Hello,

We make skimmers, valves, hoses and fittings for in-ground pools, and our dealers now want a suction-side pool cleaner to sell with them. We plan 40,000 a year. Please design it for us.

It has to run on the pool's filter pump alone. At the end of a 1.5 inch suction line that means 53 to 72 litres a minute and about 0.3 bar of suction. Our hose is the usual 38 mm corrugated type, 48 mm over its ribs with a 41 mm bore. Owners must also be able to push a standard 1.5 inch hose cuff straight onto the cleaner, which needs a 38 mm pipe end.

It should clean floor and walls, and take in sand, leaves, seeds and pebbles up to 6 mm. The hose will pull from any side and must not be wound up. If the cleaner drops off a wall it has to come back upright. It must not hang on ladders or mark a vinyl liner.

What lies on the floor may cover no more than 580 mm across and 420 mm fore and aft, so that it can turn between steps. Dry mass should stay under 2 kg. People will haul it out by its handle with 60 N, and by the hose with 80 N. Owners must be able to clear a blockage and change the part that wears in the water's way at the poolside, without tools.

It lives in chlorinated water and full sun for whole seasons.

We run injection presses from small to large, a toolroom, hose extrusion, blow moulding, ultrasonic and hot-plate welding, and a small press shop. Rubber moulders, die casters, turning shops and spring makers are close by.

Regards,
Product manager, pool equipment

**Design reasoning**

**Thirty-six watts of dirty water**

The pump gives at most 1.2 l/s at 0.3 bar, which is 36 W, and that water carries sand and pebbles. A turbine with gears and wheels could use it, but its blades would stand in the way of leaves and its bearings would run in grit. I choose one soft tube with a flattened waist. The flow sucks it shut, the moving water in the hose jolts the head forward, and the tube opens again.

The waist is open 12.8 mm by 31 mm, about 314 mm². At 53 l/min the water runs there at 2.8 m/s, which lowers the pressure by about 4 kPa. That has to close a 1.6 mm wall, so the tube is thermoplastic rubber of 45 Shore A. Shut flat it is about 40 mm wide, and the cup round it has a bore of at least 44 mm. An inner pipe inside the outer pipe leaves a ring-shaped gap, which joins the room round the tube to the hose, so suction pulls the walls apart again. When the tube shuts, 0.3 bar over the hose's 1,320 mm² pulls with about 40 N. The structure must take that several times a second.

**Holding on without sticking**

Low pressure under a skirt holds the head to the wall. If a disc of 135 mm radius sealed fully, 0.3 bar on 57,000 mm² would hold with 1,700 N and the head would never step. So the leaks are designed in: eight notches in front, one pair of vents and six 6 mm holes at the flanks. Together they open about 2,000 mm². Flank holes of 12 mm would make that 2,500 mm² and cost over a third of the grip, which falls with the square of the opening. I expect a grip of 20 to 35 N, to be tested.

One sheet can't do all of this. The outer rims at the sides must stand about 45 mm high to ride up a wall, and a raised rim doesn't seal. I stack two sheets of polyurethane, 80 Shore A and 2.5 mm thick. The lower one is a disc that slopes down to the floor, with a front and a rear lobe. The upper one carries the side lobes. Together they cover 516 by about 370 mm.

Suction would flatten the soft front of the disc and shut its notches, so a keel runs under each of nine fins and ends 0.5 mm above the floor. The keels begin 25 to 35 mm out from the foot, which leaves plain sheet to bend.

The foot clamps both sheets under the lower body, whose rim bites 0.7 mm into them. Its sole rides 10 mm above the floor on two polyurethane runners with a 68 mm lane between them, and the mouth opens into that lane.

**A hose that pulls from anywhere**

The hose leaves at 30 degrees, and its first bend is 303 mm up the pipe, about 216 mm above the floor. On a rigid body a sideways pull would tip the foot with that lever. I let the upper body tilt 25 degrees to each side about a level axis 65 mm up. Until it meets its stop, the lever is 65 mm.

The tilt journal is hollow and carries the water. It runs in the lower body's barrel with 0.2 mm of radial play and no seals, because there is little torque to turn it. The float in the handle displaces about 0.14 litre, so it lifts with 1.4 N some 150 mm above the axis. At 25 degrees that gives 0.09 N m before the weight of handle and shells, and I count on 0.05. With a friction of 0.3 at 22 mm radius, about 7.5 N on the bearing uses that up. The body therefore rights itself only when the hose is slack.

Against winding, the whole engine turns endlessly in the body. Its cup runs in the elbow with 0.2 mm of play, and a polyethylene thrust washer guides the pipe in front. A closed ring in the hull takes thrust and side load, so the removable cover doesn't have to.

Between pipe and hose I want bending both ways. A ball joint needs a sliding seal in gritty water. I use a rubber bellows, hinged on two pairs of narrow bridges at right angles, with 20 degrees each way. A pull of 80 N on two bridges of 5 by 12.9 mm is 0.62 MPa.

**Opening it with wet hands**

Two locks slide up 7 mm on the handle's legs, and the handle folds forward 22 degrees. Squeezing the cover's flanks frees two hooks. The cover lifts 24 mm and draws out backward. The connector unclips when its two pads are squeezed, the washer turns back 45 degrees, and the engine slides out forward. The outer pipe's cap is 56.4 mm across and passes the ring's 57.2 mm bore. A round thread of 4 mm pitch then opens the cup by hand.

The outer pipe ends at 38 mm, so with the connector off it takes a plain hose cuff. For our own hose the connector ends in a spigot with two bayonet pins, and the cuff turns 44 degrees to lock.

A wing roofs over the handle's pivots and the hull's bosses, so that ladder rungs slide past them. Its cheeks also hold the outer ends of the pivots.

**Thirty-five different mouldings**

At 40,000 a year I mould every new piece. Acetal is out, because chlorinated water attacks it. Most rigid pieces in the sun are ASA. Most pieces that run on ASA are polypropylene or polyethylene. Wing, handle and float are polycarbonate. Walls are mostly 2.5 mm with about 1 degree of draft. Where a piece would trap its core, I split it and weld it by ultrasound: journal and elbow, handle and float, the connector's collars. Every hollow except the float has vents and floods. Bought in are eleven stainless tapping screws and three O-rings; the hose is the standard corrugated one. There are no cables.

**Building it**

Both skirts go over the foot's posts, followed by lower body, shield and strakes. Six screws from below hold the stack. Then the flow separator goes into the mouth, and the runners snap in over its lugs. The welded journal and elbow lie in the hull, and two screws go through wing and hull into the elbow. Engine, washer, cover and handle follow. The journal is pushed into the barrel from the front, and the hub holds it from behind with one screw under a snap-in cap. Connector and hose come last.

**Check against the brief**

- Running on 53 to 72 l/min at 0.3 bar: to be tested. I expect the tube to shut from about 40 l/min.
- Floor and walls: to be tested, with the grip above. The front lobe meets the hull at about 45 degrees, and then the whole head must rear up.
- Sand, leaves and seeds: to be tested.
- Pebbles of 6 mm: to be tested at all eight notches, where I expect about 7 to 8 mm of height at the inner ends under suction. The four outer ones reach 6 and 14 mm further in toward the foot than the middle ones. There the sloping disc stands 7.6 mm high, against 7.4 to 8.5 mm at the middle ones, and the keels let it sink by 0.5 mm. Cut no further in than the middle ones, they would end under 5.4 and 2.7 mm and take only finer dirt. The grip is to be tested with them, since longer notches leak more.
- Hose and 38 mm pipe end: met in diameter, with a 48 mm bore in our cuff for the hose's 48 mm ribs and 38 mm at the pipe's end. The pipe's end is only about 18 mm long, so the grip of a plain cuff on it is to be tested. If it slips, the end must be made longer.
- Pull from any side: to be tested. Past 25 degrees of tilt the foot takes the whole lever. A grip of 20 N at 135 mm radius then balances only about 13 N sideways at 202 mm height. If the hose pulls harder, the tilt must go further or the grip must rise.
- No winding: the swivel is endless. Its friction is to be tested.
- Coming upright: to be tested, and only with a slack hose. Under a pulling hose it stays open, and needs a larger float or less friction in the journal. A leaking float weld would lose it, so every float must be checked for leaks.
- Ladders and liner: to be tested. Only polyurethane touches the floor.
- 580 by 420 mm on the floor: met, at 516 by about 370 mm.
- Under 2 kg: about 1.7 kg estimated, to be weighed.
- 60 N at the handle and 80 N at the hose: to be tested. The cover's hooks and the connector's latch are the places to watch. Endurance under the 40 N pulses isn't shown either: tube, bridges, latch and welds need a run as long as the seasons they must last.
- No tools: no step needs one, but the hand forces are to be tested. I estimate 21 N to squeeze the cover.
- Chlorine and sun: chosen for in the materials, with a season's soak to be tested. Polycarbonate and polyurethane must be UV-stabilised grades, the polyurethane a polyether type, and both need a weathering test.

Some weak spots remain. The running gaps leak a little water inward. Cover and strakes need steep shut-offs in their moulds, which will wear and so need hardened, exchangeable inserts. The strakes keep one thin sliver, to be thickened or cut away before their mould is made. Three gates lie beside mating faces and must be trimmed clean. Some inside corners are still sharp in the model; which of them can take a radius without fouling the edge that sits there has to be worked out piece by piece before the moulds are cut.

design.py (build123d, millimetres) builds the pieces and their assembly, and ends with product, the parts list, where each made piece names the folder of its shop programs. Its other words: bodies: what moves as one, the first standing still; joins: how the copies of a body hold; joints: a tree, each at 0 in the pose drawn; after: joints that move first; holds_by: the pair that keeps a setting, or hand, or load; stops: copies that meet at the end of a range; order: each copy with the way it comes from, and how far; show: about six seconds of the product at work; flexes: a piece that bends as the hinge; bends: pressed aside as the other moves; in_place: wound, tied or threaded where it sits; limbs: a latch, tab or flap that bends as part of its piece; yearly: how many are made in a year; spec: the ratings, loads, sizes and flows of such a product; turn: leaves its place by turning; lead: screwed in along its way; drives: what moves each axis; tools: tool points with their payload. Part 1 of 2:

FILE: design.py
"""Suction-side pool cleaner with a diaphragm engine and a four-lobed skirt. The hose is toward +y."""
import math
from functools import cache
from itertools import accumulate

from build123d import *

WALL = 2.5
DRAFT, PIN_DRAFT = 1, 0.6
SLOPE = math.tan(math.radians(DRAFT))
PLAY = 0.3
RIM = 1.4  # radius on the edges of lobes and handle

# Axes
HUB_Z = 65  # the tilt axis, level and fore and aft
TILT = 25
CROSSING, RISE = 15, 30  # where the pipe leaves the tilt axis, and how steeply
BODY = Pos(0, 0, HUB_Z) * Rot(0, TILT, 0)
PIPE = Pos(0, CROSSING, 0) * Rot(RISE, 0, 0)  # in the body: y runs up the pipe

# Foot, pads and mouth
PAD_Z, FOOT_Z, SKIRT = 10, 12.5, 2.5  # the sole rides 10 above the floor, so that pebbles, seeds and leaves reach the mouth
DECK_Z = FOOT_Z + 2 * SKIRT
MOUTH_Y, MOUTH = 13.5, (60, 37)
THROAT_Y, THROAT, THROAT_Z = 18.5, (32, 25), 28
FOOT, FOOT_Y, FOOT_CORNER = (160, 102), 7, 36
PAD, PAD_X, CHANNEL, CHANNEL_PITCH, CHANNELS = (88, 20), 44, (6, 6.5), 13, 6  # two runners, with an open lane between them
STUD_Y, STUD_D, STUD_HEAD, COLLAR_D = (-35, -20, 20, 35), 4, 5.2, 10
POSTS = [(x, 12) for x in (-68, -44, 44, 68)]
SHIELD_POSTS = [(x, -26) for x in (-26, 26)]
POST_Z, POST_D, POST_BORE = 35, 14, 9.4
BIG_SCREW, BIG_PILOT, BIG_CLEAR, BIG_BOSS = 4.2, 3.5, 4.6, 8.6
SMALL_SCREW, SMALL_PILOT, SMALL_CLEAR, SMALL_BOSS = 3.5, 2.9, 3.8, 8
VANE, VANE_Y, VANE_H, VANE_TOP, VANE_LUG = 2.5, 16.5, 12, 19, (5, 7.5, 1.2)

# Side lobes: half of the plan, and the heights of the upper face (x, rear, middle, front)
LOBE_PLAN = [(0, -41), (10, -42), (13, -48), (17, -54), (33, -68), (58, -89), (81, -112), (100, -141), (115, -168), (125, -178), (143, -174), (180, -146), (213, -111), (240, -69),
             (254, -31), (258, 6), (252, 35), (239, 59), (221, 79), (198, 94), (172, 103), (150, 105), (136, 101), (125, 84), (110, 62), (88, 52), (45, 50), (0, 50)]
LOBE_FLAT, LOBE_Y = 88, (-190, -30, 120)
LOBE_RISE = [(130, 26, 23, 17), (180, 29, 27, 19), (225, 35, 34, 32), (275, 38, 49, 48)]
FIELD_PLAN = [(56, 4), (68, -8), (88, -18), (112, -31), (137, -47), (164, -60), (188, -68), (200, -65), (210, -50), (222, -22), (229, 10), (224, 40), (207, 60), (180, 68), (152, 62), (130, 42), (104, 29), (74, 22)]
FIELD_RISE = [(130, 32, 31, 26), (180, 34, 31.5, 22), (225, 38, 37, 34), (275, 40, 51, 50)]
FIELD_Z, FIELD_SPREAD, FIELD_BLEND = 30, 23, 8
VENTS, VENT_D, VENT_TAIL, VENT_TURN = [(78 + 16 * k, -77 - 19.5 * k) for k in range(4)], 8.5, (9, 3.5), 220  # drops that point at the rear edge
NUBS = [(178, 91, 29), (222, 68, 41)]

# Front and rear lobes: one disc that slopes from the foot to the floor and lies on it all round, but for the notches in front; its flanks lie under the side lobes
FAN_Y, BLEED_SHIFT = -65, (4, 3)  # the fins fan out from one centre
TAIL_PLAN = [(0, -137), (25, -139), (55, -145), (80, -157), (99, -171), (122, -177), (144, -169), (153, -151), (145, -124), (135, -90), (141, -50), (148, -8), (147, 36), (139, 74), (135, 106), (124, 127), (92, 144), (47, 158), (0, 163)]
DISC_KNEE, DISC_TOE, DISC_LAND, TAIL_CURL = 86, 135, 150, (240, 29)  # radii about the foot's middle; the tail's corners curl up beyond the land
RELIEF_X, RELIEF_D, RELIEF_PITCH = 98, 6, 22  # three holes under each side lobe hold the disc's grip to 20 to 35 N, so that it doesn't stick
FINS, FIN_PITCH, NOTCH = 9, 8.8, ((180, 180, 174, 166), 8, 17)  # a notch between two fins lets debris in: the inner ends from the middle outward, where the disc stands over 7 high, and the widths there and at the rim
FIN_TIP, FIN_SHIN, FIN_KNEE, FIN_HEEL, FIN_ROOT, FIN_BACK = (256, 40), (253.5, 26), (246, 16), (228, 1), (196, 0.8), (226, 25)
KEEL, KEEL_T, KEEL_Z = (158, 166, 206), 2.4, 0.5  # under each fin: its root, heel and toe from the fan's centre; its thickness at the root; its height over the floor
TAIL_RIB = [(-57.5, 10, 14.5, 23), (-75, 10, 14.5, 22), (-92, 8, 12, 19.5), (-108, 6, 6.2, 14), (-121, 4, 2.6, 8), (-130, 2.6, 1.8, 3.6)]  # y, half width, heights of foot and crest

# Lower body, shield and strakes
LOWER, LOWER_Y, LOWER_CORNER = (172, 51.5), 11.75, 16
BARREL_R, BARREL_BORE, BARREL_END = 25, 22.1, 38
ROOF_Z, ROOF_R, ROOF_RIM, ROOF_RAKE = 65, 280, 6.5, 8
STRAKE_Y, STRAKE_X, STRAKE_CORNERS = (-22, 42), (110, 104), (10, 32)
SHIELD_Y = -14
SHIELD_ROWS = [(0, 80, 43), (6, 79.5, 37), (11.5, 79, 25), (16.5, 78, 7)]  # height, half width, depth
STOP_R, STOP_BLOCK, STOP_LUG = 31, (12, 4), 10
BITE = 0.7  # of the lower body's rim into the soft skirts
AIR_VENT, FLOOD_PORT, SHIELD_VENT = (27, 37, 54, 63.4), (48, 64, 7), (4, 10, 2)  # every hollow but the float floods

# Hub
HUB_R, HUB_L, HUB_RIM, HUB_GROOVE, HUB_GRIPS = 30, 27.5, 25.3, 24, 6
CAP_R, BADGE_R, CAP_SEAT = 20.5, 13.6, 15
JOURNAL_R, JOURNAL_BORE, PILOT_R, PILOT_L = 21.9, 19.3, 21, 12  # it runs with 0.2 of play, since seals would stall the tilt
HUB_KEY, PRY_SLOT, PRY_TURN = (1.7, 4), (6, 1.6), 120  # width and height of each; the slots lie between two grips
HUB_VENT = (16.5, 3)  # its distance from the axis and its diameter
FLANGE_R, FLANGE_T, ELBOW_FOOT, WINDOW_Z = 27, 3, 24, -6.5
WELD_R, WELD_BEAD = 21.6, 0.8
FLANGE_Y = BARREL_END + PLAY

# Hull and cover, along the pipe: station, half width, height
HULL_ROWS = [(6, 31, 30), (30, 34, 32), (62, 38, 33.5), (92, 39.5, 33.5), (122, 37, 33.5), (152, 35.5, 33.5), (182, 34.5, 33), (210, 33.4, 32.8), (238, 33, 32.6)]
COVER_ROWS = [(7, 10, 32), (10, 18, 34), (17, 27, 36.5), (30, 34, 38.5), (46, 36, 40), (62, 38, 41), (92, 39.5, 41.5), (122, 37, 39.5),
              (152, 35.5, 37), (182, 34.5, 35), (196, 34, 34), (210, 33.4, 33)]
SPINE_ROWS = [(6, 6.5, 36), (30, 6.5, 42), (62, 6.5, 44.5), (92, 8.5, 45), (122, 16, 43.5), (152, 26, 41), (182, 28, 36)]
FULL = 2.4
NOSE_LINE = [(122, 49), (142, 41), (175, 25), (209, 1), (222, -16), (231, -36)]
NOSE_SLOT, NOSE_WALL = (150, 194, 26.6), 3.3
COVER_END, COVER_HEEL = 207, (29, 31.3)
EAR_Y, EAR = 108, [(3, 103), (36, 102), (40.5, 75), (24, 74.5), (3, 92)]
CATCH_S, CATCH = 94, (10, 2.6, 9, 1.5)  # width, thickness, length, barb
FIXING, PIVOT, FOLD_STOP = (36, -10), (66, -13), (38, 11, 7)  # the stop's distance along the leg, its diameter and its bore
FIXING_X, PIVOT_X, CHEEK_X, CRADLE_S, GUSSET_FOOT = 29, 46, 52.4, 53.5, (15, -28.5)

# Wing: heights of the upper face at WING_X, for each y
WING_X = [0, 15, 28, 42, 65, 90, 108, 119, 127, 133]
WING_ROWS = [(-20, [37, 34.5, 29, 26, 28, 31, 34, 33, 27, 19]), (15, [38, 36, 32, 30, 32, 36, 40, 39, 34, 26]), (55, [37, 37, 36, 35, 38, 42, 45, 44, 39, 31]),
             (105, [41, 41, 41, 41, 43, 46, 49, 48, 43, 35]), (170, [57, 57, 57, 57, 58, 59, 60, 59, 54, 46]), (240, [88, 88, 88, 88, 88, 88, 88, 87, 82, 74])]
WING_PLAN = [(0, -7), (30, -8), (60, -4), (90, -5), (112, -9), (122, -9), (126, 0), (127, 22), (126, 44), (120, 57), (108, 70), (88, 93), (73, 115), (62, 138), (50, 168), (36, 202), (20, 226), (0, 232)]
WING_HOLE = [(0, -1), (16, 4), (33, 24), (44, 46), (50.4, 62), (52.1, 74), (52.1, 90), (52.6, 110), (52.6, 130), (51, 143), (41, 156), (28, 180), (16, 198), (0, 204)]
WING_T, WING_BEAD, CHEEK_Z = 3, (3.5, 6), 28
WING_EAR, WING_EAR_X = [(-5, 30), (2.8, 30), (2.4, 39.4), (1, 40), (-5, 35.6)], (8, 11.6)  # two lugs that flank the cover's spine: side view, and both flanks
WING_RIB = (54.2, 80, 170, 1.8)  # x, both ends and thickness of the rib that runs on from each cheek to the leading edge

# Handle, float and locks; the handle's y is square to its crown
LEAN, SWEEP = 11, 17
LEG_X, LEG_T, LEG_W, WEB_T, LEG_FLANGE, LEG_RISE, LEG_BENDS = 51.6, 5.2, 16, 4, 42.4, 4.5, (25, 32)
LOCK_Y, LOCK_Z, LOCK_L, LOCK_TRAVEL, LOCK_PLATE, LOCK_TONGUE, LOCK_NUB = 112, 88, 20, 7, 3.2, 3.6, (3.4, 2.8)
KNEE_Y, FLOAT_Z, CROWN_H, CROWN_FULL = 89, 88, 74, 0.665
FLOAT_PLAN = [(0, 2), (24, 2.5), (39, 6), (43, 15), (38, 30), (27, 47), (13, 61), (0, 66)]
BELLY, BACK, FLOAT_WALL, FLOAT_RIBS = (29, 48), (28, 22), 2, (18, 26, 34)  # depth, and height of the deepest place
BUSH_D, BUSH_FLANGE, LOCK_STUD, LOCK_NECK, LOCK_PEG = 7, (10, 1.5), (5, 8), 4.8, (3.6, 6.6)
KEEPER, PIP, PIP_Z = (9, 37, 1.2), (3.6, 1.4, 1.4), 16.5  # width, length, thickness; a pip's two diameters and its height
RIDGE, FLOAT_SEAT = (4, 1.4, 0.6), 0.8  # a detent ridge's two widths and its height; the depth of the float's grooves
FOLD = 22  # enough for the cover to lift by 24 and draw out backward, heel first

# Engine, in stations along the pipe
SEAT_S, SEAT_BORE, SEAT_R = 56.7, 20.2, 23  # the cup's nose turns in it with 0.2 of play
CUP_S, CUP_L, CUP_NOSE, CUP_NECK, CUP_R = 47, 95, 20, 17.5, 25.5
CUP_THREAD, THREAD_L, THREAD_PITCH, THREAD_DEPTH, THREAD_BEAD, THREAD_START = 52, 15, 4, 1, 1.3, 6.4  # a round thread, as on a bottle
DIAPHRAGM_S, DIAPHRAGM_L, DIAPHRAGM_WALL = 45, 96, 1.6
WAIST = [(18, 15.5, 15.5), (32, 16, 11.2), (48, 17.2, 8), (62, 17.1, 8.5), (75, 16.6, 12.6), (84, 16.2, 16.2)]  # shut flat, its middle is 39 to 41 wide, in a cup of 44
INNER_S, INNER_L, INNER_R, FIN_R, FIN_T = 130, 112, 14.5, 24.8, 3
THREAD_S, CAP_LEAD = CUP_S + CUP_L - THREAD_L, 6  # the cap reaches past the thread, over the seal
OUTER_S = THREAD_S - CAP_LEAD
SHOULDER_S, PIPE_R, PIPE_END = 147.5, 22, 284
CORD, GLAND = 2, (2.6, 1.6)  # O-rings, squeezed by a fifth: their cord, and the groove's width and depth
CUP_SEAL, PIPE_SEAL, HOSE_SEAL = 49, 35, 41  # their bores
PIPE_SEAL_S = 276  # on the pipe's thin end, which the latch's hooks pass clear of
HOSE_END_D = 38  # takes the cuff of a 1.5 inch pool hose
BULKHEAD_S, BULKHEAD_T, BULKHEAD_BORE, BULKHEAD_ARCH = 152, 4.4, 28.6, (32.4, 31.6)  # a closed ring, which the whole engine passes through
WASHER_LUG, WASHER_TURN, WASHER_WING = (14, 30.4), 45, (3, 10)  # a lug's width and reach; a wing's thickness and length
BAR_S = BULKHEAD_S + BULKHEAD_T + 2

# Connector, cuff and hose
SOCKET_S, SOCKET_L, SOCKET_R, COLLAR_R, DIMPLES = 210, 74, 24, 32, 8
LATCH_RING, LATCH_CREST, LATCH_R, LATCH_PAD, LATCH_WINDOW, LATCH_RIB = 7, 3, 26, (24, 44), (8, 4, 28), (6.4, 27.4)
LATCH_BORE = [(24.1, 7), (24.3, 26), (25, 27), (28.4, 51)]  # radius and height at a pad's root, at the edge it rocks on, behind that edge, and at its tip
LATCH_CROWN, LATCH_TIP_R = (27.85, 21), 30  # a pad's outside: radius and height of its crease, and radius at its tip
LATCH_HOOK, LATCH_STEP = (20.4, 3.6), (9.5, 27)  # radius and height of a hook's square face; half width and height of a pad's thick middle
RAMP_RAKE = 15  # of a ramp's end: a pull on the hose pushes the pad outward there, and so keeps its hook in
FLEX_S, FLEX_PITCH, FLEX_WEDGE, FLEX_R, FLEX_CORE, FLEX_BORE = 303, 21, 14, 31, 22, 19.3
FLEX_NECK, FLEX_CREST, FLEX_WALL, FLEX_BACK, FLEX_GAP, BRIDGE_W = 19.2, 28, 1.6, 12, 0.3, 5  # a bellows: its valleys, its crests, its wall, which bears the suction, and the back of the two outer crests
FLEX_LIP = 1.2  # over the face of each ring
FLEX_SKIN = FLEX_GAP + FLEX_LIP
COLLAR_VENT = (6, 1.8)  # four in the seam of each collar, which flood it
NOSE_L, NOSE_R, NOSE_BORE = 5, 19.7, 17.6  # of socket and spigot, which squeeze the sleeve's ends by 0.4
SEAM, SEAM_WAVE, FLEX_END = 15.5, 2.5, 17
SPIGOT_R, SPIGOT_Z, SPIGOT_L, BAYONET_Z, BAYONET_D, BAYONET_TURN = 22.6, 37, 19, 9.6, 5, 44
HOSE_SEAL_Z, HOSE_SEAL_BORE, CLICK = 16.2, 22.3, (2, 10, 0.7)  # the finger's thickness and length, and the height of its bump
CUFF_L, CUFF_R, CUFF_GRIP, CUFF_STOP = 41, 26, 28.6, 21
HOSE_R, HOSE_ROOT, HOSE_BORE, HOSE_PITCH = 24, 21.6, 20.5, 5
HOSE_LEAD, HOSE_BENDS, HOSE_TAIL = 21, ((125, 19), (900, 19)), 87  # each bend's radius and angle
SWAY = 20


# ---------- sketch helpers ----------
def profile(*runs, plane=Plane.XZ):
    """A face through points; a list among them is one smooth curve on from the point before."""
    edges, last = [], plane.from_local_coords(runs[0])
    for run in (*runs[1:], runs[0]):
        points = [plane.from_local_coords(p) for p in (run if isinstance(run, list) else [run])]
        if (points[-1] - last).length > 1e-6:
            edges.append(Edge.make_spline([last, *points]) if len(points) > 1 else Edge.make_line(last, points[0]))
        last = points[-1]
    return Face(Wire(edges))


def both_sides(half):
    return half + [(-x, y) for x, y in half[-2:0:-1]]


def plan(points, z, grow=0.0, rake=0.0):
    """A smooth outline through points that run anticlockwise, grown outward. It lies level, or rises along y by rake."""
    ring = [Vector(x, y) for x, y in points]
    steps = [0.0]
    for a, b in zip(ring, ring[1:] + ring[:1]):
        steps.append(steps[-1] + (b - a).length)
    ways = [((b - p).normalized() + (p - a).normalized()).normalized() for a, p, b in zip(ring[-1:] + ring, ring, ring[1:] + ring[:1])]
    ring = [p + Vector(w.Y, -w.X) * grow for p, w in zip(ring, ways)]
    ring, ways = ([Vector(p.X, p.Y, high + rake * p.Y) for p in row + row[:1]] for row, high in ((ring, z), (ways, 0)))
    cuts = (0, len(points) // 2, len(points))
    return Face(Wire([Edge.make_spline(ring[a:b + 1], [ways[a], ways[b]], parameters=steps[a:b + 1], scale=False) for a, b in zip(cuts, cuts[1:])]))


def upright(points, z0, z1, grow0=0.0, grow1=0.0):
    return Solid.make_loft([plan(points, z0, grow0).outer_wire(), plan(points, z1, grow1).outer_wire()], ruled=True)


def quadrant(half, high, full, lean=0.0):
    """Points on a quarter of a full oval, from its side to its top."""
    turns = [math.radians(a) for a in (0, 6, 20, 45, 70, 84, 90)]
    rises = [math.sin(t) ** (2 / full) for t in turns]
    return [((half - lean * abs(high) * r) * abs(math.cos(t)) ** (2 / full) * (r < 1), high * r) for t, r in zip(turns, rises)]


def paces(full, quarters):
    """The distances along a full oval of unit size, so that all sections of a loft run in step."""
    corners = quadrant(1, 1, full)
    steps = [math.dist(a, b) for a, b in zip(corners, corners[1:])]
    return [0, *accumulate((steps + steps[::-1]) * (quarters // 2))]


def arch(half, high, plane, full=FULL, legs=0.0, lean=2 * SLOPE):
    """Half an oval that stands on the plane's x, on straight legs."""
    right = quadrant(half, high, full, lean)
    points = [plane.from_local_coords(p) for p in right + [(-x, z) for x, z in right[-2::-1]]]
    up = math.copysign(1, high)
    ways = [(plane.y_dir * (up * way) - plane.x_dir * lean).normalized() for way in (1, -1)]
    feet = [p - plane.y_dir * (up * legs) for p in (points[-1], points[0])] if legs else []
    corners = [points[-1], *feet, points[0]]
    return Face(Wire([Edge.make_spline(points, ways, parameters=paces(full, 2)), *(Edge.make_line(a, b) for a, b in zip(corners, corners[1:]))]))


def oval(half, high, plane, full=3.0):
    right = quadrant(half, high, full)
    upper = right + [(-x, z) for x, z in right[-2::-1]]
    return Face(Wire([Edge.make_spline([plane.from_local_coords(p) for p in upper + [(x, -z) for x, z in upper[-2:0:-1]]], periodic=True, parameters=paces(full, 4))]))


def across(y, z=0.0):
    """The plane square to y, with x across and z up."""
    return Plane((0, y, z), (1, 0, 0), (0, -1, 0))


def sideways(face, reach=300.0):
    """A side view, drawn out to both sides."""
    return Solid.extrude(face.moved(Pos(-reach, 0, 0)), (2 * reach, 0, 0))


def turned(*runs):
    return Solid.revolve(profile(*runs), 360, Axis.Z)


def peg(d, length, at, way=(0, 0, 1), taper=0.0):
    """A round pin from a point; taper is its draft, in degrees."""
    plane, end = Plane(at, z_dir=way), d / 2 - length * math.tan(math.radians(taper))
    return Solid.make_cone(d / 2, end, length, plane) if taper else Solid.make_cylinder(d / 2, length, plane)


def slab(x0, x1, y0, y1, z0, z1):
    return Solid.make_box(x1 - x0, y1 - y0, z1 - z0, Plane((x0, y0, z0)))


def pair(shape):
    return [shape, shape.mirror(Plane.YZ)]


def rounded(size, corner, y, z, grow=0.0):
    with BuildSketch(Plane.XY.offset(z)) as sketch:
        with Locations((0, y)):
            RectangleRounded(size[0] + 2 * grow, size[1] + 2 * grow, corner + grow)
    return sketch.sketch.face()


def in_body(station, x=0.0):
    """A point given along and above the pipe, in the body's frame."""
    return (PIPE * Pos(x, *station)).position


# ---------- foot ----------
STUDS = [(side * PAD_X, FOOT_Y + y) for side in (-1, 1) for y in STUD_Y]


def funnel(grow):
    """The passage from the mouth to the barrel."""
    rows = [(MOUTH, 10, MOUTH_Y, PAD_Z, 0), (THROAT, 4, THROAT_Y, THROAT_Z, 0.4), (THROAT, 4, THROAT_Y, HUB_Z - 10, 0)]
    return Solid.make_loft([rounded(size, corner, y, z, grow + more).outer_wire() for size, corner, y, z, more in rows], ruled=True)


def barrel(r, y0=-30.0, y1=60.0):
    return peg(2 * r, y1 - y0, (0, y0, HUB_Z), (0, 1, 0))


def make_foot():
    with BuildPart() as foot:
        extrude(rounded(FOOT, FOOT_CORNER, FOOT_Y, PAD_Z), FOOT_Z - PAD_Z, dir=(0, 0, 1))
        add(funnel(2))
        add([funnel(0), barrel(BARREL_R)], mode=Mode.SUBTRACT)
        for places, top in ((POSTS, POST_Z), (SHIELD_POSTS, DECK_Z)):
            add([peg(POST_D, top - FOOT_Z, (x, y, FOOT_Z), taper=DRAFT) for x, y in places])
            add([peg(POST_BORE, top - WALL - PAD_Z, (x, y, PAD_Z), taper=DRAFT) for x, y in places], mode=Mode.SUBTRACT)
            add([peg(BIG_CLEAR, WALL, (x, y, top - WALL)) for x, y in places], mode=Mode.SUBTRACT)
        add([peg(COLLAR_D, SKIRT, (x, y, FOOT_Z)) for x, y in STUDS])
        add([peg(STUD_HEAD + 1, SKIRT, (x, y, FOOT_Z)) for x, y in STUDS], mode=Mode.SUBTRACT)
        add([peg(STUD_D, FOOT_Z - PAD_Z, (x, y, PAD_Z)) for x, y in STUDS], mode=Mode.SUBTRACT)
        with Locations((0, VANE_Y, PAD_Z)):  # seats of the separator's lugs
            Box(MOUTH[0] + 2 * VANE_LUG[1] + 0.2, VANE_LUG[0] + 0.2, 2 * VANE_LUG[2], mode=Mode.SUBTRACT)
    return foot.part


def make_foot_pad():
    with BuildPart() as pad:
        with BuildSketch(Plane.XY.offset(PAD_Z)):
            SlotOverall(*PAD)
        extrude(amount=-PAD_Z, taper=8)
        with BuildSketch():
            with GridLocations(CHANNEL_PITCH, 0, CHANNELS, 1):
                Rectangle(CHANNEL[0] + 0.4, 2 * PAD[1])
        extrude(amount=CHANNEL[1], taper=2 * DRAFT, mode=Mode.SUBTRACT)
        with BuildSketch(Plane.XY.offset(PAD_Z)):  # the treads are cored out from above
            with GridLocations(CHANNEL_PITCH, 0, CHANNELS + 1, 1):
                SlotOverall(PAD[1] / 2, 2.2, rotation=90)
        extrude(amount=-PAD_Z / 2, taper=2 * DRAFT, mode=Mode.SUBTRACT)
        with Locations([(along, 0) for along in STUD_Y]):
            add(turned((0, PAD_Z), (STUD_D / 2, PAD_Z), (STUD_D / 2, FOOT_Z), (STUD_HEAD / 2, FOOT_Z), (STUD_HEAD / 2, FOOT_Z + 0.6), (STUD_D / 2 - 0.6, FOOT_Z + WALL), (0, FOOT_Z + WALL)))
    return pad.part


def make_flow_separator():
    """It stands across the mouth, between the streams from ahead and from behind."""
    half = MOUTH[0] / 2
    with BuildPart() as vane:
        extrude(profile((1 - half, 0), (half - 1, 0), (VANE_TOP, VANE_H - 1), [(0, VANE_H), (-VANE_TOP, VANE_H - 1)], plane=Plane.YZ), VANE / 2, both=True)
        Box(VANE_LUG[0], 2 * (half + VANE_LUG[1]), VANE_LUG[2], align=(Align.CENTER, Align.CENTER, Align.MIN))
    return vane.part


# ---------- skirt ----------
def under_lobe(rows, root, depth):
    """All that lies under the right lobe's face, or depth below it."""
    wires = []
    for k, y in enumerate(LOBE_Y):
        points = [Vector(LOBE_FLAT, y, root - depth), *(Vector(row[0], y, row[k + 1] - depth) for row in rows)]
        curve = Edge.make_spline(points, [Vector(1, 0, 0), (points[-1] - points[-2]).normalized()])
        corners = [points[-1], Vector(points[-1].X, y, -30), Vector(LOBE_FLAT, y, -30), points[0]]
        wires.append(Wire([curve, *(Edge.make_line(a, b) for a, b in zip(corners, corners[1:]))]))
    return Solid.make_loft(wires)


@cache
def side_lobe_form(depth):
    """All that lies under the right side lobe and its raised field, or depth below their faces."""
    half, reach = SHIELD_ROWS[0][1] + 1 + depth, SHIELD_ROWS[0][2] + 1 + depth
    with BuildPart() as root:  # room for the lower body and its shield
        with BuildSketch():
            with BuildLine():
                Polyline((half, SHIELD_Y - 4), (LOBE_FLAT - 1 + depth, SHIELD_Y + 2), (LOBE_FLAT - 1 + depth, 60), (-half, 60), (-half, SHIELD_Y - 4))
                ThreePointArc((-half, SHIELD_Y - 4), (0, SHIELD_Y - reach), (half, SHIELD_Y - 4))
            make_face()
        extrude(amount=50, taper=-2 * DRAFT)
    with BuildPart() as field:
        add(upright(FIELD_PLAN, 8, 44, FIELD_SPREAD - 1.2 * depth, -1.2 * depth))
        add(under_lobe(FIELD_RISE, FIELD_Z, depth) + slab(0, LOBE_FLAT, LOBE_Y[0], LOBE_Y[-1], -30, FIELD_Z - depth), mode=Mode.INTERSECT)
        fillet(field.edges().filter_by(lambda edge: edge.bounding_box().min.Z > DECK_Z and edge.bounding_box().size.X > 1), FIELD_BLEND - depth)
        add(root.part, mode=Mode.SUBTRACT)
    with BuildPart() as form:
        add(under_lobe(LOBE_RISE, DECK_Z, depth))
        add(field.part)  # no blend at the foot of the field
        add(slab(0, LOBE_FLAT, LOBE_Y[0], LOBE_Y[-1], -30, DECK_Z - depth))
    return form.part


def foot_openings():
    """What the foot pushes through both skirts."""
    return [Solid.extrude(rounded(MOUTH, 10, MOUTH_Y, 0, 2.2), (0, 0, 20)), *(peg(POST_D, 20, (x, y, 0)) for x, y in POSTS + SHIELD_POSTS)]


def vents():
    """The openings of the right lobe. It stands clear of the disc there, so that water passes."""
    reach, point_d = VENT_TAIL
    flank = math.degrees(math.acos((VENT_D - point_d) / 2 / reach))
    head, tail = (Vector(d / 2, 0).rotate(Axis.Z, flank) + (x, 0) for x, d in ((-reach / 3, VENT_D), (2 * reach / 3, point_d)))
    with BuildPart() as drop:
        with BuildSketch():
            with BuildLine():
                ThreePointArc(head, (-reach / 3 - VENT_D / 2, 0), (head.X, -head.Y))
                Line((head.X, -head.Y), (tail.X, -tail.Y))
                ThreePointArc((tail.X, -tail.Y), (2 * reach / 3 + point_d / 2, 0), tail)
                Line(tail, head)
            make_face()
        extrude(amount=41)
    return [drop.part.solid().moved(Pos(x, y, -1) * Rot(0, 0, VENT_TURN)) for x, y in VENTS]


def make_side_lobes():
    with BuildPart() as lobes:
        add(side_lobe_form(0))
        add(upright(both_sides(LOBE_PLAN), 0, 60), mode=Mode.INTERSECT)
        rim = lobes.faces().filter_by(lambda face: face.geom_type != GeomType.PLANE and face.bounding_box().min.Z < 1).edges()
        fillet(rim.filter_by(lambda edge: edge.bounding_box().min.Z > FOOT_Z), RIM)
        for x, y, top in NUBS:
            loft([oval(a, b, Plane((x, y + shift, top - drop)), 2) for drop, shift, a, b in ((15, -5, 4.2, 12), (6, -1.4, 3.9, 9), (1.6, 1.4, 3.1, 5.6), (0, 2.6, 1.4, 2.4))])
        add(side_lobe_form(SKIRT), mode=Mode.SUBTRACT)
        add(vents() + [peg(4.4, top - 5, (x, y - 1, 0), taper=DRAFT) for x, y, top in NUBS], mode=Mode.SUBTRACT)
        mirror(about=Plane.YZ)
        add(foot_openings(), mode=Mode.SUBTRACT)
    return lobes.part


def fan_form(depth):
    """All that lies under the front and rear lobes, or depth below their upper face."""
    top, low, (rim, curl) = FOOT_Z + SKIRT - depth, SKIRT - depth, TAIL_CURL
    with BuildPart() as form:
        for way, rise in ((-1, curl), (1, 0)):
            with BuildSketch(Plane.XZ):
                with BuildLine():
                    Polyline((DISC_KNEE, top), (0, top), (0, -30), (rim, -30), (rim, low + rise))
                    Spline((DISC_KNEE, top), (DISC_TOE, low), tangents=((1, 0), (1, 0)))
                    if rise:
                        Line((DISC_TOE, low), (DISC_LAND, low))
                        TangentArc((DISC_LAND, low), (rim, low + rise), tangent=(1, 0))
                    else:
                        Line((DISC_TOE, low), (rim, low))
                make_face()
            revolve(axis=Axis((0, 0, 0), (0, 0, way)), revolution_arc=180)
    return form.part.moved(Pos(0, FOOT_Y, 0))


def front_notch(start):
    _, narrow, wide = NOTCH
    with BuildPart() as notch:
        with BuildSketch(Plane.XY.offset(-1)):
            with BuildLine():
                Polyline((-narrow / 2, start), (-wide / 2, FIN_HEEL[0] + 5), (wide / 2, FIN_HEEL[0] + 5), (narrow / 2, start))
                ThreePointArc((narrow / 2, start), (0, start - 0.46 * narrow), (-narrow / 2, start))
            make_face()
        extrude(amount=DECK_Z)
    return notch.part


def tail_rib_section(y, half, foot, crest):
    """The rib's flanks run out into the lobe."""
    right = [(0.4 * half, foot + 0.26 * (crest - foot)), (0.17 * half, foot + 0.76 * (crest - foot))]
    return profile((half, foot - 1), (half, foot), [*right, (0, crest), *[(-x, z) for x, z in right[::-1]], (-half, foot)], (-half, foot - 1), plane=across(y))


def front_fin():
    blade = profile(FIN_ROOT, FIN_HEEL, [FIN_KNEE, FIN_SHIN, FIN_TIP], (FIN_TIP[0] - 3, FIN_TIP[1]), [FIN_BACK, (FIN_ROOT[0], FIN_ROOT[1] + 1)], plane=Plane.YZ)
    web = profile((180, 4), (FIN_HEEL[0] - 2, 4.5), [(FIN_KNEE[0] - 3.5, FIN_KNEE[1] + 2.5), (249.5, 27), (FIN_TIP[0] - 3.6, FIN_TIP[1] + 2)], (180, FIN_TIP[1] + 2), plane=Plane.YZ)
    with BuildPart() as fin:
        extrude(blade, 5, both=True)
        extrude(profile((-2.5, 0), (2.5, 0), (1.7, 44), (-1.7, 44)), 300, dir=(0, 1, 0), mode=Mode.INTERSECT)
        add(pair(sideways(web, 2).moved(Pos(3.7, 0, 0) * Rot(0, -DRAFT, 0))), mode=Mode.SUBTRACT)
    return fin.part


def front_keel():
    """A runner between two notches. It holds the soft disc off the floor against the suction, so that they stay open for water and debris."""
    (root, heel, toe), top = KEEL, FOOT_Z + SKIRT
    upper, lower = (KEEL_T / 2 + (z - FOOT_Z) * SLOPE for z in (top, KEEL_Z))
    with BuildPart() as keel:
        extrude(profile((root, top), (heel, KEEL_Z), (toe, KEEL_Z), (toe, top), plane=Plane.YZ), KEEL_T, both=True)
        extrude(profile((-lower, KEEL_Z), (lower, KEEL_Z), (upper, top), (-upper, top)), toe, dir=(0, 1, 0), mode=Mode.INTERSECT)
    return keel.part


def make_front_and_rear_lobes():
    with BuildPart() as lobes:
        add(fan_form(0))
        add(upright(both_sides(TAIL_PLAN), -10, 40), mode=Mode.INTERSECT)
        fillet(lobes.edges().filter_by(GeomType.BSPLINE).filter_by(lambda edge: edge.bounding_box().min.Z > 0), RIM)
        with Locations((0, FAN_Y)):
            with PolarLocations(0, FINS, -FIN_PITCH * (FINS - 1) / 2, FIN_PITCH * FINS):
                add(front_fin())
        add([front_notch(start).moved(Pos(0, FAN_Y, 0) * Rot(0, 0, side * (k + 0.5) * FIN_PITCH)) for k, start in enumerate(NOTCH[0]) for side in (1, -1)], mode=Mode.SUBTRACT)
        loft([tail_rib_section(*row) for row in TAIL_RIB])
        add(fan_form(SKIRT), mode=Mode.SUBTRACT)
        with BuildPart():
            with Locations((0, FAN_Y)):
                with PolarLocations(0, FINS, -FIN_PITCH * (FINS - 1) / 2, FIN_PITCH * FINS):
                    add(front_keel())
            add(fan_form(SKIRT / 2), mode=Mode.INTERSECT)
        hollow = [profile((-2, 0), (2, 0), (0.6, crest - 5), (-0.6, crest - 5), plane=across(y - WALL)) for y, _, _, crest in TAIL_RIB[:4]]
        loft(hollow, ruled=True, mode=Mode.SUBTRACT)  # the rib is cored out from below
        add(foot_openings() + [peg(COLLAR_D + 2 * PLAY, 20, (x, y, 0)) for x, y in STUDS], mode=Mode.SUBTRACT)
        add(pair(vents()[0].moved(Pos(*BLEED_SHIFT))), mode=Mode.SUBTRACT)  # the vents inside the land meter water in under the disc
        with Locations((0, FOOT_Y)):
            with GridLocations(2 * RELIEF_X, RELIEF_PITCH, 2, 3):
                Cylinder(RELIEF_D / 2, 2 * DECK_Z, mode=Mode.SUBTRACT)
    return lobes.part


# ---------- lower body ----------
def roof(depth):
    """All that lies under the strakes' upper face, or depth below it."""
    return peg(2 * (ROOF_R - depth), 200, (0, -100, -ROOF_R), (0, 1, 0)).moved(Pos(0, 0, ROOF_Z) * Rot(ROOF_RAKE, 0, 0))


def lower_form(depth):
    with BuildPart() as form:
        extrude(rounded(LOWER, LOWER_CORNER, LOWER_Y, DECK_Z - BITE, -depth), 60, dir=(0, 0, 1), taper=DRAFT)
        add(roof(WALL + depth), mode=Mode.INTERSECT)
        pocket = peg(2 * (HUB_R + 0.4 + depth), 30, (0, PLAY + depth, HUB_Z), (0, -1, 0), -DRAFT)
        add(pocket.rotate(Axis((0, PLAY + depth, HUB_Z - HUB_R), (1, 0, 0)), -DRAFT * depth / WALL), mode=Mode.SUBTRACT)
    return form.part


def stop_block():
    """One end of the tilt: its end face meets the flank of the journal's lug."""
    with BuildPart() as block:
        with BuildSketch(across(BARREL_END - 2)):
            with Locations((STOP_BLOCK[0] / 2, -STOP_R)):
                Rectangle(*STOP_BLOCK)
        extrude(amount=-FLANGE_T - 2, taper=DRAFT)
    return block.part.solid().moved(Pos(0, 0, HUB_Z) * Rot(0, -TILT - STOP_LUG, 0))


def barrel_bore():
    """The plain bearing of the tilt axis."""
    return peg(2 * BARREL_BORE, BARREL_END + 2, (0, 0, HUB_Z), (0, 1, 0), -PIN_DRAFT)


def air_vent():
    """The slot in the front wall, right under the highest place of the roof, that the air leaves by."""
    inner, outer, low, high = AIR_VENT
    with BuildPart() as vent:
        with BuildSketch(across(BARREL_END - 4.5)):
            Polygon((inner, low), (outer, low), (outer, high - 1.4), (inner, high), align=None)
        extrude(amount=-6, taper=-DRAFT)
    return vent.part.solid()


def flood_port():
    """The notch in the front rim that the water comes in and drains by."""
    inner, outer, high = FLOOD_PORT
    return Solid.extrude(profile((inner, DECK_Z - 2), (outer, DECK_Z - 2), (outer - 2, DECK_Z + high), (inner + 2, DECK_Z + high), plane=across(BARREL_END - 6)), (0, 8, 0))


def make_lower_body():
    with BuildPart() as lower:
        add(lower_form(0))
        add(lower_form(WALL), mode=Mode.SUBTRACT)
        add(barrel(BARREL_R, PLAY, BARREL_END))
        extrude(profile((-BARREL_R - 0.2, ROOF_Z - 6), (BARREL_R + 0.2, ROOF_Z - 6), (BARREL_R, HUB_Z), (-BARREL_R, HUB_Z), plane=across(PLAY)), BARREL_END - PLAY, dir=(0, 1, 0))
        add([peg(POST_D, 35, (x, y, POST_Z), taper=-DRAFT) & roof(1.5 * WALL) for x, y in POSTS])  # screw wells
        add([peg(BIG_BOSS + 0.4, 35, (x, y, POST_Z + WALL), taper=-DRAFT) for x, y in POSTS], mode=Mode.SUBTRACT)
        add([peg(BIG_CLEAR, WALL, (x, y, POST_Z)) for x, y in POSTS], mode=Mode.SUBTRACT)
        add(pair(stop_block()))
        add(barrel_bore(), mode=Mode.SUBTRACT)
        add(funnel(0) & slab(-30, 30, 0, 40, THROAT_Z + 8, HUB_Z), mode=Mode.SUBTRACT)
        add(pair(air_vent()) + pair(flood_port()), mode=Mode.SUBTRACT)
    return lower.part


def saddle(r):
    with BuildPart() as form:
        add(barrel(r))
        extrude(profile((-r - 0.5, HUB_Z - 25), (r + 0.5, HUB_Z - 25), (r, HUB_Z), (-r, HUB_Z), plane=across(-30)), 90, dir=(0, 1, 0))
    return form.part


def strake_plan(inset):
    (rear, front), (tip, shoulder) = STRAKE_Y, STRAKE_X
    with BuildPart() as form:
        with BuildSketch(Plane.XY.offset(25)) as outline:
            Polygon((-tip, rear), (tip, rear), (shoulder, front), (-shoulder, front), align=None)
            for row, radius in zip(outline.vertices().group_by(Axis.Y), STRAKE_CORNERS):
                fillet(outline.vertices().filter_by(lambda v: any((v.center() - w.center()).length < 0.01 for w in row)), radius)
            if inset:
                offset(amount=-inset)
        extrude(amount=50, taper=2 * DRAFT)
    return form.part


def make_strakes():
    with BuildPart() as strakes:
        add(strake_plan(0))
        add(roof(0), mode=Mode.INTERSECT)
        fillet(strakes.faces().sort_by(SortBy.AREA)[-1].edges(), 2)
        add(saddle(HUB_R) & slab(-40, 40, -10, BARREL_END, ROOF_Z - 6, 120))
        add([roof(ROOF_RIM), saddle(HUB_R - WALL)], mode=Mode.SUBTRACT)
        add((strake_plan(WALL) + slab(-74, 74, 20, 60, 25, 75)) & roof(WALL), mode=Mode.SUBTRACT)
        add(sideways(profile((BARREL_END + 0.4, 25), (BARREL_END - 1, 100), (60, 100), (60, 25), plane=Plane.YZ)), mode=Mode.SUBTRACT)
        add(sideways(profile((-40, 45), (PLAY, 45), (PLAY + 0.8, 100), (-40, 100), plane=Plane.YZ), HUB_R + 0.6), mode=Mode.SUBTRACT)
        with BuildPart():  # ribs that stand on the barrel
            add([slab(x - 0.75, x + 0.75, 3, BARREL_END - 3, HUB_Z, 120) for x in (-8, 0, 8)])
            add(barrel(HUB_R - WALL / 2) - barrel(BARREL_R + 0.05), mode=Mode.INTERSECT)
        add([peg(BIG_BOSS, 30, (x, y, POST_Z + WALL), taper=-DRAFT / 2) & roof(WALL / 2) for x, y in POSTS])  # screw bosses
        add([peg(BIG_PILOT, 30, (x, y, POST_Z + WALL), taper=PIN_DRAFT) & roof(WALL) for x, y in POSTS], mode=Mode.SUBTRACT)
    return strakes.part


def shield_form(depth):
    """The shield's outside, or the room under it."""
    wires = []
    for z, half, reach in SHIELD_ROWS:
        z, half, reach = DECK_Z + z - depth * (0.2 + 0.8 * z / SHIELD_ROWS[-1][0]), half - depth, reach - depth * (1.2 if reach > 10 else 0.6)
        ends = [Vector(side * half, SHIELD_Y - 4 + depth, z) for side in (1, -1)]
        corners = [ends[1], Vector(-half, SHIELD_Y + 5 + depth, z), Vector(half, SHIELD_Y + 5 + depth, z), ends[0]]
        wires.append(Wire([Edge.make_three_point_arc(ends[0], (0, SHIELD_Y - reach, z), ends[1]), *(Edge.make_line(a, b) for a, b in zip(corners, corners[1:]))]))
    return Solid.make_loft(wires)


def make_shield():
    with BuildPart() as shield:
        add(shield_form(0))
        add([shield_form(WALL), sideways(profile((SHIELD_Y, DECK_Z), (SHIELD_Y + 25 * SLOPE, DECK_Z + 25), (0, DECK_Z + 25), (0, DECK_Z), plane=Plane.YZ))], mode=Mode.SUBTRACT)
        add([peg(BIG_BOSS, 20, (x, y, DECK_Z), taper=-DRAFT) & shield_form(WALL / 2) for x, y in SHIELD_POSTS])  # screw bosses
        add([peg(BIG_PILOT, 20, (x, y, DECK_Z), taper=PIN_DRAFT) & shield_form(WALL) for x, y in SHIELD_POSTS], mode=Mode.SUBTRACT)
        inner, outer, deep = SHIELD_VENT
        add(pair(slab(inner, outer, SHIELD_Y - deep, 0, DECK_Z + 8, DECK_Z + 25)), mode=Mode.SUBTRACT)  # air vents under the hub
    return shield.part


# ---------- tilt joint ----------
def hub_keys(grow=0.0):
    """Four ribs under the hub's floor. They stiffen it, and key it to the journal, so that no torque reaches its screw."""
    (width, high), floor = HUB_KEY, CAP_SEAT - WALL
    with BuildPart() as keys:
        with BuildSketch(Plane.XY.offset(floor)):
            with PolarLocations(BIG_BOSS / 2 + 1, 4):
                Rectangle(PILOT_R - BIG_BOSS / 2, width + 2 * grow, align=(Align.MIN, Align.CENTER))
        extrude(amount=-high - grow, taper=DRAFT)
    return keys.part.solids()


def make_hub():
    bore, floor, (pry_w, pry_h) = PILOT_R, CAP_SEAT - WALL, PRY_SLOT
    with BuildPart() as hub:
        revolve(profile((bore, 0), (HUB_R, 0), [(29.3, 10), (27.6, 19), (HUB_RIM, HUB_L - 1)], (HUB_RIM - 0.6, HUB_L), (HUB_RIM - 1.8, HUB_L), (HUB_RIM - 2.1, HUB_GROOVE), (CAP_R, HUB_GROOVE),
                        (CAP_R - 0.1, CAP_SEAT + 2.8), (CAP_R + 0.3, CAP_SEAT + 2.8), (CAP_R + 0.27, CAP_SEAT), (0, CAP_SEAT), (0, floor), (bore - 0.15, floor)))
        with PolarLocations(0, HUB_GRIPS, 30):
            add(turned((0, 12), (1.9, 12), (1.65, 21.6), [(1.1, 23), (0, 23.6)]).moved(Pos(HUB_R - 3, 0, 0)))
            add(peg(2.6, HUB_L - HUB_GROOVE, (HUB_RIM - 2.8, 0, HUB_GROOVE - 1), taper=3 * DRAFT))
        revolve(profile((bore + 2.1, 0), (HUB_R - WALL, 0), [(26.2, 12), (HUB_RIM - 0.7, 19)], (bore + 2.4, 19)), mode=Mode.SUBTRACT)
        add(hub_keys())
        nest, low = BIG_BOSS / 2 + PLAY, floor - HUB_KEY[1]
        revolve(profile((nest, floor), (nest + 0.2, low), (nest + 1.6, low), (nest + 1.8, floor)))  # round the journal's boss
        add(peg(BIG_CLEAR, WALL, (0, 0, floor)), mode=Mode.SUBTRACT)
        with BuildSketch(Plane.XY.offset(CAP_SEAT)):  # slots that flood the cap and take a blade to lift it
            with PolarLocations(CAP_R, 2, PRY_TURN):
                Rectangle(2 * pry_h, pry_w)
        extrude(amount=HUB_GROOVE - CAP_SEAT, taper=-DRAFT, mode=Mode.SUBTRACT)
        with BuildSketch(Plane.XY.offset(floor)):  # holes that flood the room under the floor
            with PolarLocations(HUB_VENT[0], 2, PRY_TURN):
                Circle(HUB_VENT[1] / 2)
        extrude(amount=WALL, mode=Mode.SUBTRACT)
    return hub.part


def make_hub_cap():
    """A trim cap that carries no load. It pries off at a notch and lays the hub's screw open."""
    rim = HUB_GROOVE - CAP_SEAT
    with BuildPart() as cap:
        revolve(profile((CAP_R - 2, 0), (CAP_R - 0.4, 0), (CAP_R + 0.25, 1.6), (CAP_R + 0.25, 2.7), (CAP_R - 0.2, 2.7), (CAP_R - 0.3, rim), [(18.2, rim + 4), (BADGE_R + 0.8, rim + 6.6)], (BADGE_R + 0.6, rim + 6),
                        (BADGE_R - 0.2, rim + 6), (BADGE_R - 0.4, rim + 6.8), [(7, rim + 8.4), (0, rim + 9)], (0, rim + 6.8), [(7, rim + 6.2), (BADGE_R, rim + 4.2), (CAP_R - 2.3, rim - 0.6)]))
        Box(3 * CAP_R, PRY_SLOT[0], 2 * PRY_SLOT[1], rotation=(0, 0, PRY_TURN), mode=Mode.SUBTRACT)
    return cap.part


FLANGE_FACE = FLANGE_Y + FLANGE_T
ELBOW_Z = (FLANGE_FACE - CROSSING) * math.tan(math.radians(RISE))


def journal_bore():
    return peg(2 * JOURNAL_BORE, FLANGE_FACE - WALL, (0, FLANGE_FACE, 0), (0, -1, 0), PIN_DRAFT)


def weld_bead(root, tip):
    """A ridge, root and tip wide, that runs round both bores from the flange's face into it."""
    def plug(side):
        rows = ((FLANGE_FACE, WELD_R + side * root / 2), (FLANGE_FACE - WELD_BEAD, WELD_R + side * tip / 2))
        slanted = Solid.make_loft([Wire([Edge.make_ellipse(r, r / math.cos(math.radians(RISE)), across(y, ELBOW_Z))]) for y, r in rows], ruled=True)
        return slanted + Solid.make_cone(rows[0][1], rows[1][1], WELD_BEAD, across(FLANGE_FACE))
    return plug(1) - plug(-1)


def make_tilt_journal():
    lug, rise, boss = math.tan(math.radians(STOP_LUG)), math.radians(RISE), CAP_SEAT - WALL
    with BuildPart() as journal:
        with BuildSketch(across(FLANGE_FACE)):
            Circle(FLANGE_R)
            Polygon((0, 0), (-lug * (STOP_R + 3), -STOP_R - 3), (0, -STOP_R - 4), (lug * (STOP_R + 3), -STOP_R - 3), align=None)
            with Locations((0, ELBOW_Z)):
                Ellipse(ELBOW_FOOT, ELBOW_FOOT / math.cos(rise))
        extrude(amount=FLANGE_T)
        extrude(profile((-40, FLANGE_Y + 0.5), (0, FLANGE_Y), (40, FLANGE_Y + 0.5), (40, 0), (-40, 0), plane=Plane.XY), 60, both=True, mode=Mode.SUBTRACT)
        add(turned((0, -boss), (BIG_BOSS / 2, -boss), (BIG_BOSS / 2 + 0.2, -0.8), (BIG_BOSS / 2 + 1, 0), (PILOT_R - 2.5, 0), (PILOT_R - 2.2, -PILOT_L), (PILOT_R - 0.8, -PILOT_L), (PILOT_R - 0.25, 0.6 - PILOT_L), (PILOT_R - 0.1, 0.2),
                   (JOURNAL_R - 0.3, 0.2), (JOURNAL_R, 0.8), (JOURNAL_R + FLANGE_Y * PIN_DRAFT * SLOPE, FLANGE_Y + 1), (0, FLANGE_Y + 1)).rotate(Axis.X, -90))
        add([journal_bore(), peg(BIG_PILOT, boss, (0, -boss, 0), (0, 1, 0), PIN_DRAFT), *(key.moved(Rot(90, 0, 0)) for key in hub_keys(0.15))], mode=Mode.SUBTRACT)
        add(weld_bead(2.2, 1.6), mode=Mode.SUBTRACT)  # locates the elbow and traps the weld's flash
        window = [profile((THROAT_Y - half, -30), (THROAT_Y + half, -30), (THROAT_Y + half, WINDOW_Z + x * SLOPE), (THROAT_Y - half, WINDOW_Z + x * SLOPE), plane=Plane.YZ.offset(x))
                  for x, half in ((0, THROAT[1] / 2), (30, THROAT[1] / 2 + 30 * SLOPE))]
        add(pair(Solid.make_loft([f.outer_wire() for f in window], ruled=True)), mode=Mode.SUBTRACT)
    return journal.part


def behind_flange(gap=0.0):
    """All that lies behind the journal's flange, in the pipe's frame."""
    return slab(-60, 60, -60, FLANGE_FACE + gap, -80, 80).moved(PIPE.inverse())

def make_tilt_elbow():
    """The seat of the engine, in the pipe's frame. Its foot closes the journal, and is welded on by ultrasound."""
    with BuildPart() as foot:
        add(peg(2 * ELBOW_FOOT, WALL, (0, FLANGE_FACE, 0), (0, 1, 0)))
        front = FLANGE_FACE + WALL
        extrude(profile((-40, front - 0.5), (0, front), (40, front - 0.5), (40, 60), (-40, 60), plane=Plane.XY), 60, both=True, mode=Mode.SUBTRACT)
        add(weld_bead(2, 0.4))  # the energy director
    with BuildPart() as elbow:
        add(peg(2 * SEAT_R, SEAT_S, (0, 0, 0), (0, 1, 0)))
        add(pair(peg(SMALL_BOSS, FIXING_X - 15, (FIXING_X, *FIXING), (-1, 0, 0), -DRAFT)))
        add([behind_flange(), *pair(peg(SMALL_PILOT, 9.7, (FIXING_X, *FIXING), (-1, 0, 0), PIN_DRAFT))], mode=Mode.SUBTRACT)
        add(foot.part.moved(PIPE.inverse()))
        add(peg(2 * SEAT_BORE, SEAT_S, (0, SEAT_S, 0), (0, -1, 0), PIN_DRAFT), mode=Mode.SUBTRACT)
    return elbow.part


# ---------- hull and cover, in the pipe's frame ----------
def skin(rows, up, depth, full=FULL):
    """A smooth half body through rows, or the room depth inside it."""
    rows = [(s + depth * (k == 0 and up > 0), half - depth, high - depth) for k, (s, half, high) in enumerate(rows)]
    return Solid.make_loft([arch(half, up * high, across(s, -up * bool(depth)), full).outer_wire() if not depth else arch(half, up * high, across(s), full, legs=1).outer_wire() for s, half, high in rows])


def past_nose(depth=0.0):
    """All that lies beyond the slanted face of the nose, or beyond a face depth under it."""
    line = [(s - 0.55 * depth, n - 0.85 * depth) for s, n in NOSE_LINE]
    return sideways(profile(line[0], line[1:], (260, line[-1][1]), (260, 70), (line[0][0], 70), plane=Plane.YZ), 60)


def hull_room(share=1.0):
    """The room in the hull, whose side walls thicken toward the nose."""
    walls = [WALL + (NOSE_WALL - WALL) * max(0, s - NOSE_SLOT[0]) / (HULL_ROWS[-1][0] - NOSE_SLOT[0]) for s, _, _ in HULL_ROWS]
    return Solid.make_loft([arch(half - w * share, WALL * share - high, across(s), legs=1).outer_wire() for (s, half, high), w in zip(HULL_ROWS, walls)])


CATCH_X = max(half for _, half, _ in HULL_ROWS) - WALL


def hull_ports():
    """The wing screw's hole and the hook's window, on the right."""
    width, _, length, _ = CATCH
    return [peg(SMALL_CLEAR + 0.4, 25, (CHEEK_X, *FIXING), (-1, 0, 0), PIN_DRAFT), slab(CATCH_X - 2, CATCH_X + 5, CATCH_S - width / 2 - 0.2, CATCH_S + width / 2 + 0.2, -length - 0.3, 3.6 - length)]


REST = tuple((Pos(0, *PIVOT) * Rot(LEAN - FOLD + LEG_RISE, 0, 0) * Pos(0, FOLD_STOP[0], LEG_W / 2 - WEB_T - FOLD_STOP[1] / 2)).position)[1:]  # of the folded handle


def outrigger(d, end, at, bore=0):
    """A boss on the hull's right side, with a gusset under it."""
    (s, z), (foot_x, foot_z) = at, GUSSET_FOOT
    with BuildPart() as boss:
        extrude(profile((foot_x, foot_z), (foot_x + 8, foot_z), (end - 1, z - d / 2 - 1), (end - 1, z), (foot_x, z), plane=across(s)), WALL, both=True)
        extrude(profile((foot_x, s - 1.5), (end, s - 1), (end, s + 1), (foot_x, s + 1.5), plane=Plane.XY), -40, dir=(0, 0, 1), mode=Mode.INTERSECT)
        add(peg(d, end - 24, (end, s, z), (-1, 0, 0), -DRAFT))
        if bore:
            add(peg(bore, end - 26, (end, s, z), (-1, 0, 0), DRAFT), mode=Mode.SUBTRACT)
    return boss.part.solid()


def washer_lugs(grow, start, length):
    """A bar across z whose ends are the thrust washer's two lugs."""
    width, reach = WASHER_LUG
    return peg(2 * (reach + grow), length, (0, 0, start)) & slab(-40, 40, -width / 2 - grow, width / 2 + grow, start, start + length)


def bulkhead_opening(start, length):
    """The ring's bore, with two notches that the washer's lugs go through."""
    return (peg(2 * BULKHEAD_BORE, length, (0, 0, start)) + washer_lugs(PLAY, start, length)).moved(Rot(0, -WASHER_TURN, 0) * Rot(-90, 0, 0))


def make_hull():
    with BuildPart() as hull:
        add(skin(HULL_ROWS, -1, 0))
        for boss in (outrigger(SMALL_BOSS, CHEEK_X, FIXING), outrigger(SMALL_BOSS, PIVOT_X, PIVOT), outrigger(FOLD_STOP[1], PIVOT_X, REST, FOLD_STOP[2])):
            add(pair(boss))
        add([hull_room(), past_nose(), behind_flange(WALL + 0.1)], mode=Mode.SUBTRACT)
        inside = hull_room(0.5) - slab(-50, 50, 0, 250, 0, 5)
        with BuildPart():
            with BuildSketch(Plane.XY.offset(FIXING[1] + 4.5)):
                with Locations((FIXING_X + 0.15, FIXING[0])):
                    Rectangle(15, SMALL_BOSS + 1, align=(Align.MIN, Align.CENTER))
            extrude(amount=-20, taper=-PIN_DRAFT)
            add(inside, mode=Mode.INTERSECT)
            mirror(about=Plane.YZ)  # seats of the tilt elbow
        with BuildPart():  # with the elbow's foot behind it, this cradle keeps the hull from pitching on its two screws
            add(sideways(profile((CRADLE_S - 0.3, -40), (CRADLE_S + WALL + 0.3, -40), (CRADLE_S + WALL - 0.1, -12), (CRADLE_S + 0.1, -12), plane=Plane.YZ), 40))
            add(inside, mode=Mode.INTERSECT)
            add(peg(2 * SEAT_R + 0.1, 10, (0, CRADLE_S - 4, 0), (0, 1, 0)), mode=Mode.SUBTRACT)
        with BuildPart():  # the ring that takes the engine's thrust and side load
            top = BULKHEAD_ARCH[1] + 1
            add(sideways(profile((BULKHEAD_S, -top), (BULKHEAD_S + BULKHEAD_T, -top), (BULKHEAD_S + BULKHEAD_T - 0.65, top), (BULKHEAD_S + 0.65, top), plane=Plane.YZ), 40))
            add(inside + Solid.extrude(arch(*BULKHEAD_ARCH, across(BULKHEAD_S - 2), legs=2), (0, 8, 0)), mode=Mode.INTERSECT)
            add(bulkhead_opening(BULKHEAD_S - 5, 15), mode=Mode.SUBTRACT)
        with BuildPart():  # guides that take the handle's pull from the cover's hooks, and the stop of the washer's turn
            with BuildSketch():
                with Locations([(side * (CATCH_X + 1), CATCH_S + end * (CATCH[0] / 2 + 1.1)) for side in (1, -1) for end in (1, -1)]):
                    Rectangle(8, 1.6)
            extrude(amount=-18, taper=-PIN_DRAFT)
            with BuildSketch(Plane.XY.offset(-WASHER_LUG[0] / 2 - 0.1)):
                with Locations((BULKHEAD_BORE + 0.2, BULKHEAD_S - 3.4)):
                    Rectangle(8, 2, align=(Align.MIN, Align.MIN))
            extrude(amount=-14, taper=-PIN_DRAFT)
            add(inside, mode=Mode.INTERSECT)
        add(pair(peg(SMALL_PILOT, 10, (PIVOT_X, *PIVOT), (-1, 0, 0), PIN_DRAFT)), mode=Mode.SUBTRACT)
        add([port for right in hull_ports() for port in pair(right)], mode=Mode.SUBTRACT)
    return hull.part


def cover_room(share=1.0):
    with BuildPart() as room:
        add([skin(COVER_ROWS, 1, WALL * share), skin(SPINE_ROWS, 1, WALL * share, 3.5)])
        add(past_nose(WALL * share), mode=Mode.SUBTRACT)
    return room.part


def nose_slot(z):
    """A section of the slot that the pipe leaves by."""
    (start, side, half), less = NOSE_SLOT, (z - 25) * SLOPE
    with BuildSketch(Plane.XY.offset(z)) as slot:
        with Locations((0, side)):
            Ellipse(half - less, side - start - less)
            Rectangle(2 * (half - less), 60, align=(Align.CENTER, Align.MIN))
    return slot.sketch.face()


def make_body_cover():
    (heel, heel_z), (width, thick, length, barb) = COVER_HEEL, CATCH
    ledge = LOCK_Z - LOCK_L / 2
    with BuildPart() as ear:
        extrude(profile(*EAR, plane=across(EAR_Y)), 3.5, dir=(0, -1, 0))
        extrude(profile((0, EAR_Y), (45, EAR_Y - 0.7), (45, EAR_Y - 2.8), (0, EAR_Y - 3.4), plane=Plane.XY), 120, dir=(0, 0, 1), mode=Mode.INTERSECT)
        # the slot that the lock drops into
        extrude(profile((EAR_Y - 2, ledge - 3), (LOCK_Y + 3, ledge - 3), (LOCK_Y + 3, ledge + 2), (LOCK_Y, ledge + 4.6), (LOCK_Y, ledge), (EAR_Y - 2, ledge), plane=Plane.YZ.offset(LEG_FLANGE - 0.9)), 14, dir=(-1, 0, 0), taper=-DRAFT)
    with BuildPart() as cover:
        add([skin(COVER_ROWS, 1, 0), skin(SPINE_ROWS, 1, 0, 3.5)])
        add(pair(ear.part.solid().moved(PIPE.inverse())))
        add(past_nose(), mode=Mode.SUBTRACT)
        add(cover_room(), mode=Mode.SUBTRACT)
        loft([nose_slot(z) for z in (-5, 55)], ruled=True, mode=Mode.SUBTRACT)
        add(sideways(profile((COVER_END - 0.5, -5), (COVER_END, 20), (260, 20), (260, -5), plane=Plane.YZ), 60), mode=Mode.SUBTRACT)
        step = (heel_z - heel * math.sin(math.radians(RISE))) / math.cos(math.radians(RISE))
        add(sideways(profile((heel + 1, -5), (heel, step), (-10, step + (heel + 10) * math.tan(math.radians(RISE))), (-10, -5), plane=Plane.YZ), 60), mode=Mode.SUBTRACT)
        with BuildPart():  # ribs over the thrust washer's wings, which keep it from turning back
            low = WASHER_WING[0] / 2 + PLAY
            add(sideways(profile((BAR_S + 0.1, low), (BAR_S + WALL - 0.4, low), (BAR_S + WALL, 30), (BAR_S - 0.3, 30), plane=Plane.YZ), 40))
            add(skin(COVER_ROWS, 1, WALL / 2) - past_nose(WALL / 2), mode=Mode.INTERSECT)
            extrude(profile((-PIPE_R - 3.4, -1), (PIPE_R + 3.4, -1), (PIPE_R + 2.8, 35), (-PIPE_R - 2.8, 35), plane=across(BAR_S)), 10, both=True, mode=Mode.SUBTRACT)
        x = CATCH_X - 0.85  # square hooks, which hold the cover down when the locked handle pulls on its ears; squeezing its flanks frees them
        hook = profile((x - thick, -length), (x - 0.2, -length), (x + barb, 2.9 - length), (x + barb, 3.4 - length), (x, 3.4 - length), (x, 0), (x + 1.5, 0), (x, 13), (x - thick - 0.4, 22), plane=across(CATCH_S - width / 2))
        add(pair(Solid.extrude(hook, (0, width, 0))))
    return cover.part


# ---------- wing, in the body's frame ----------
@cache
def under_wing(depth):
    wires = []
    for y, heights in WING_ROWS:
        right = [Vector(x, y, z - depth) for x, z in zip(WING_X, heights)]
        points = [Vector(-p.X, p.Y, p.Z) for p in right[:0:-1]] + right
        corners = [points[-1], Vector(WING_X[-1], y, -30), Vector(-WING_X[-1], y, -30), points[0]]
        wires.append(Wire([Edge.make_spline(points, parameters=[p.X + WING_X[-1] for p in points]), *(Edge.make_line(a, b) for a, b in zip(corners, corners[1:]))]))
    return Solid.make_loft(wires)


def cheek_holes():
    return [peg(d, 10, in_body(at, CHEEK_X - 2), (1, 0, 0)) for d, at in ((SMALL_CLEAR, FIXING), (BUSH_D + PLAY, PIVOT))]
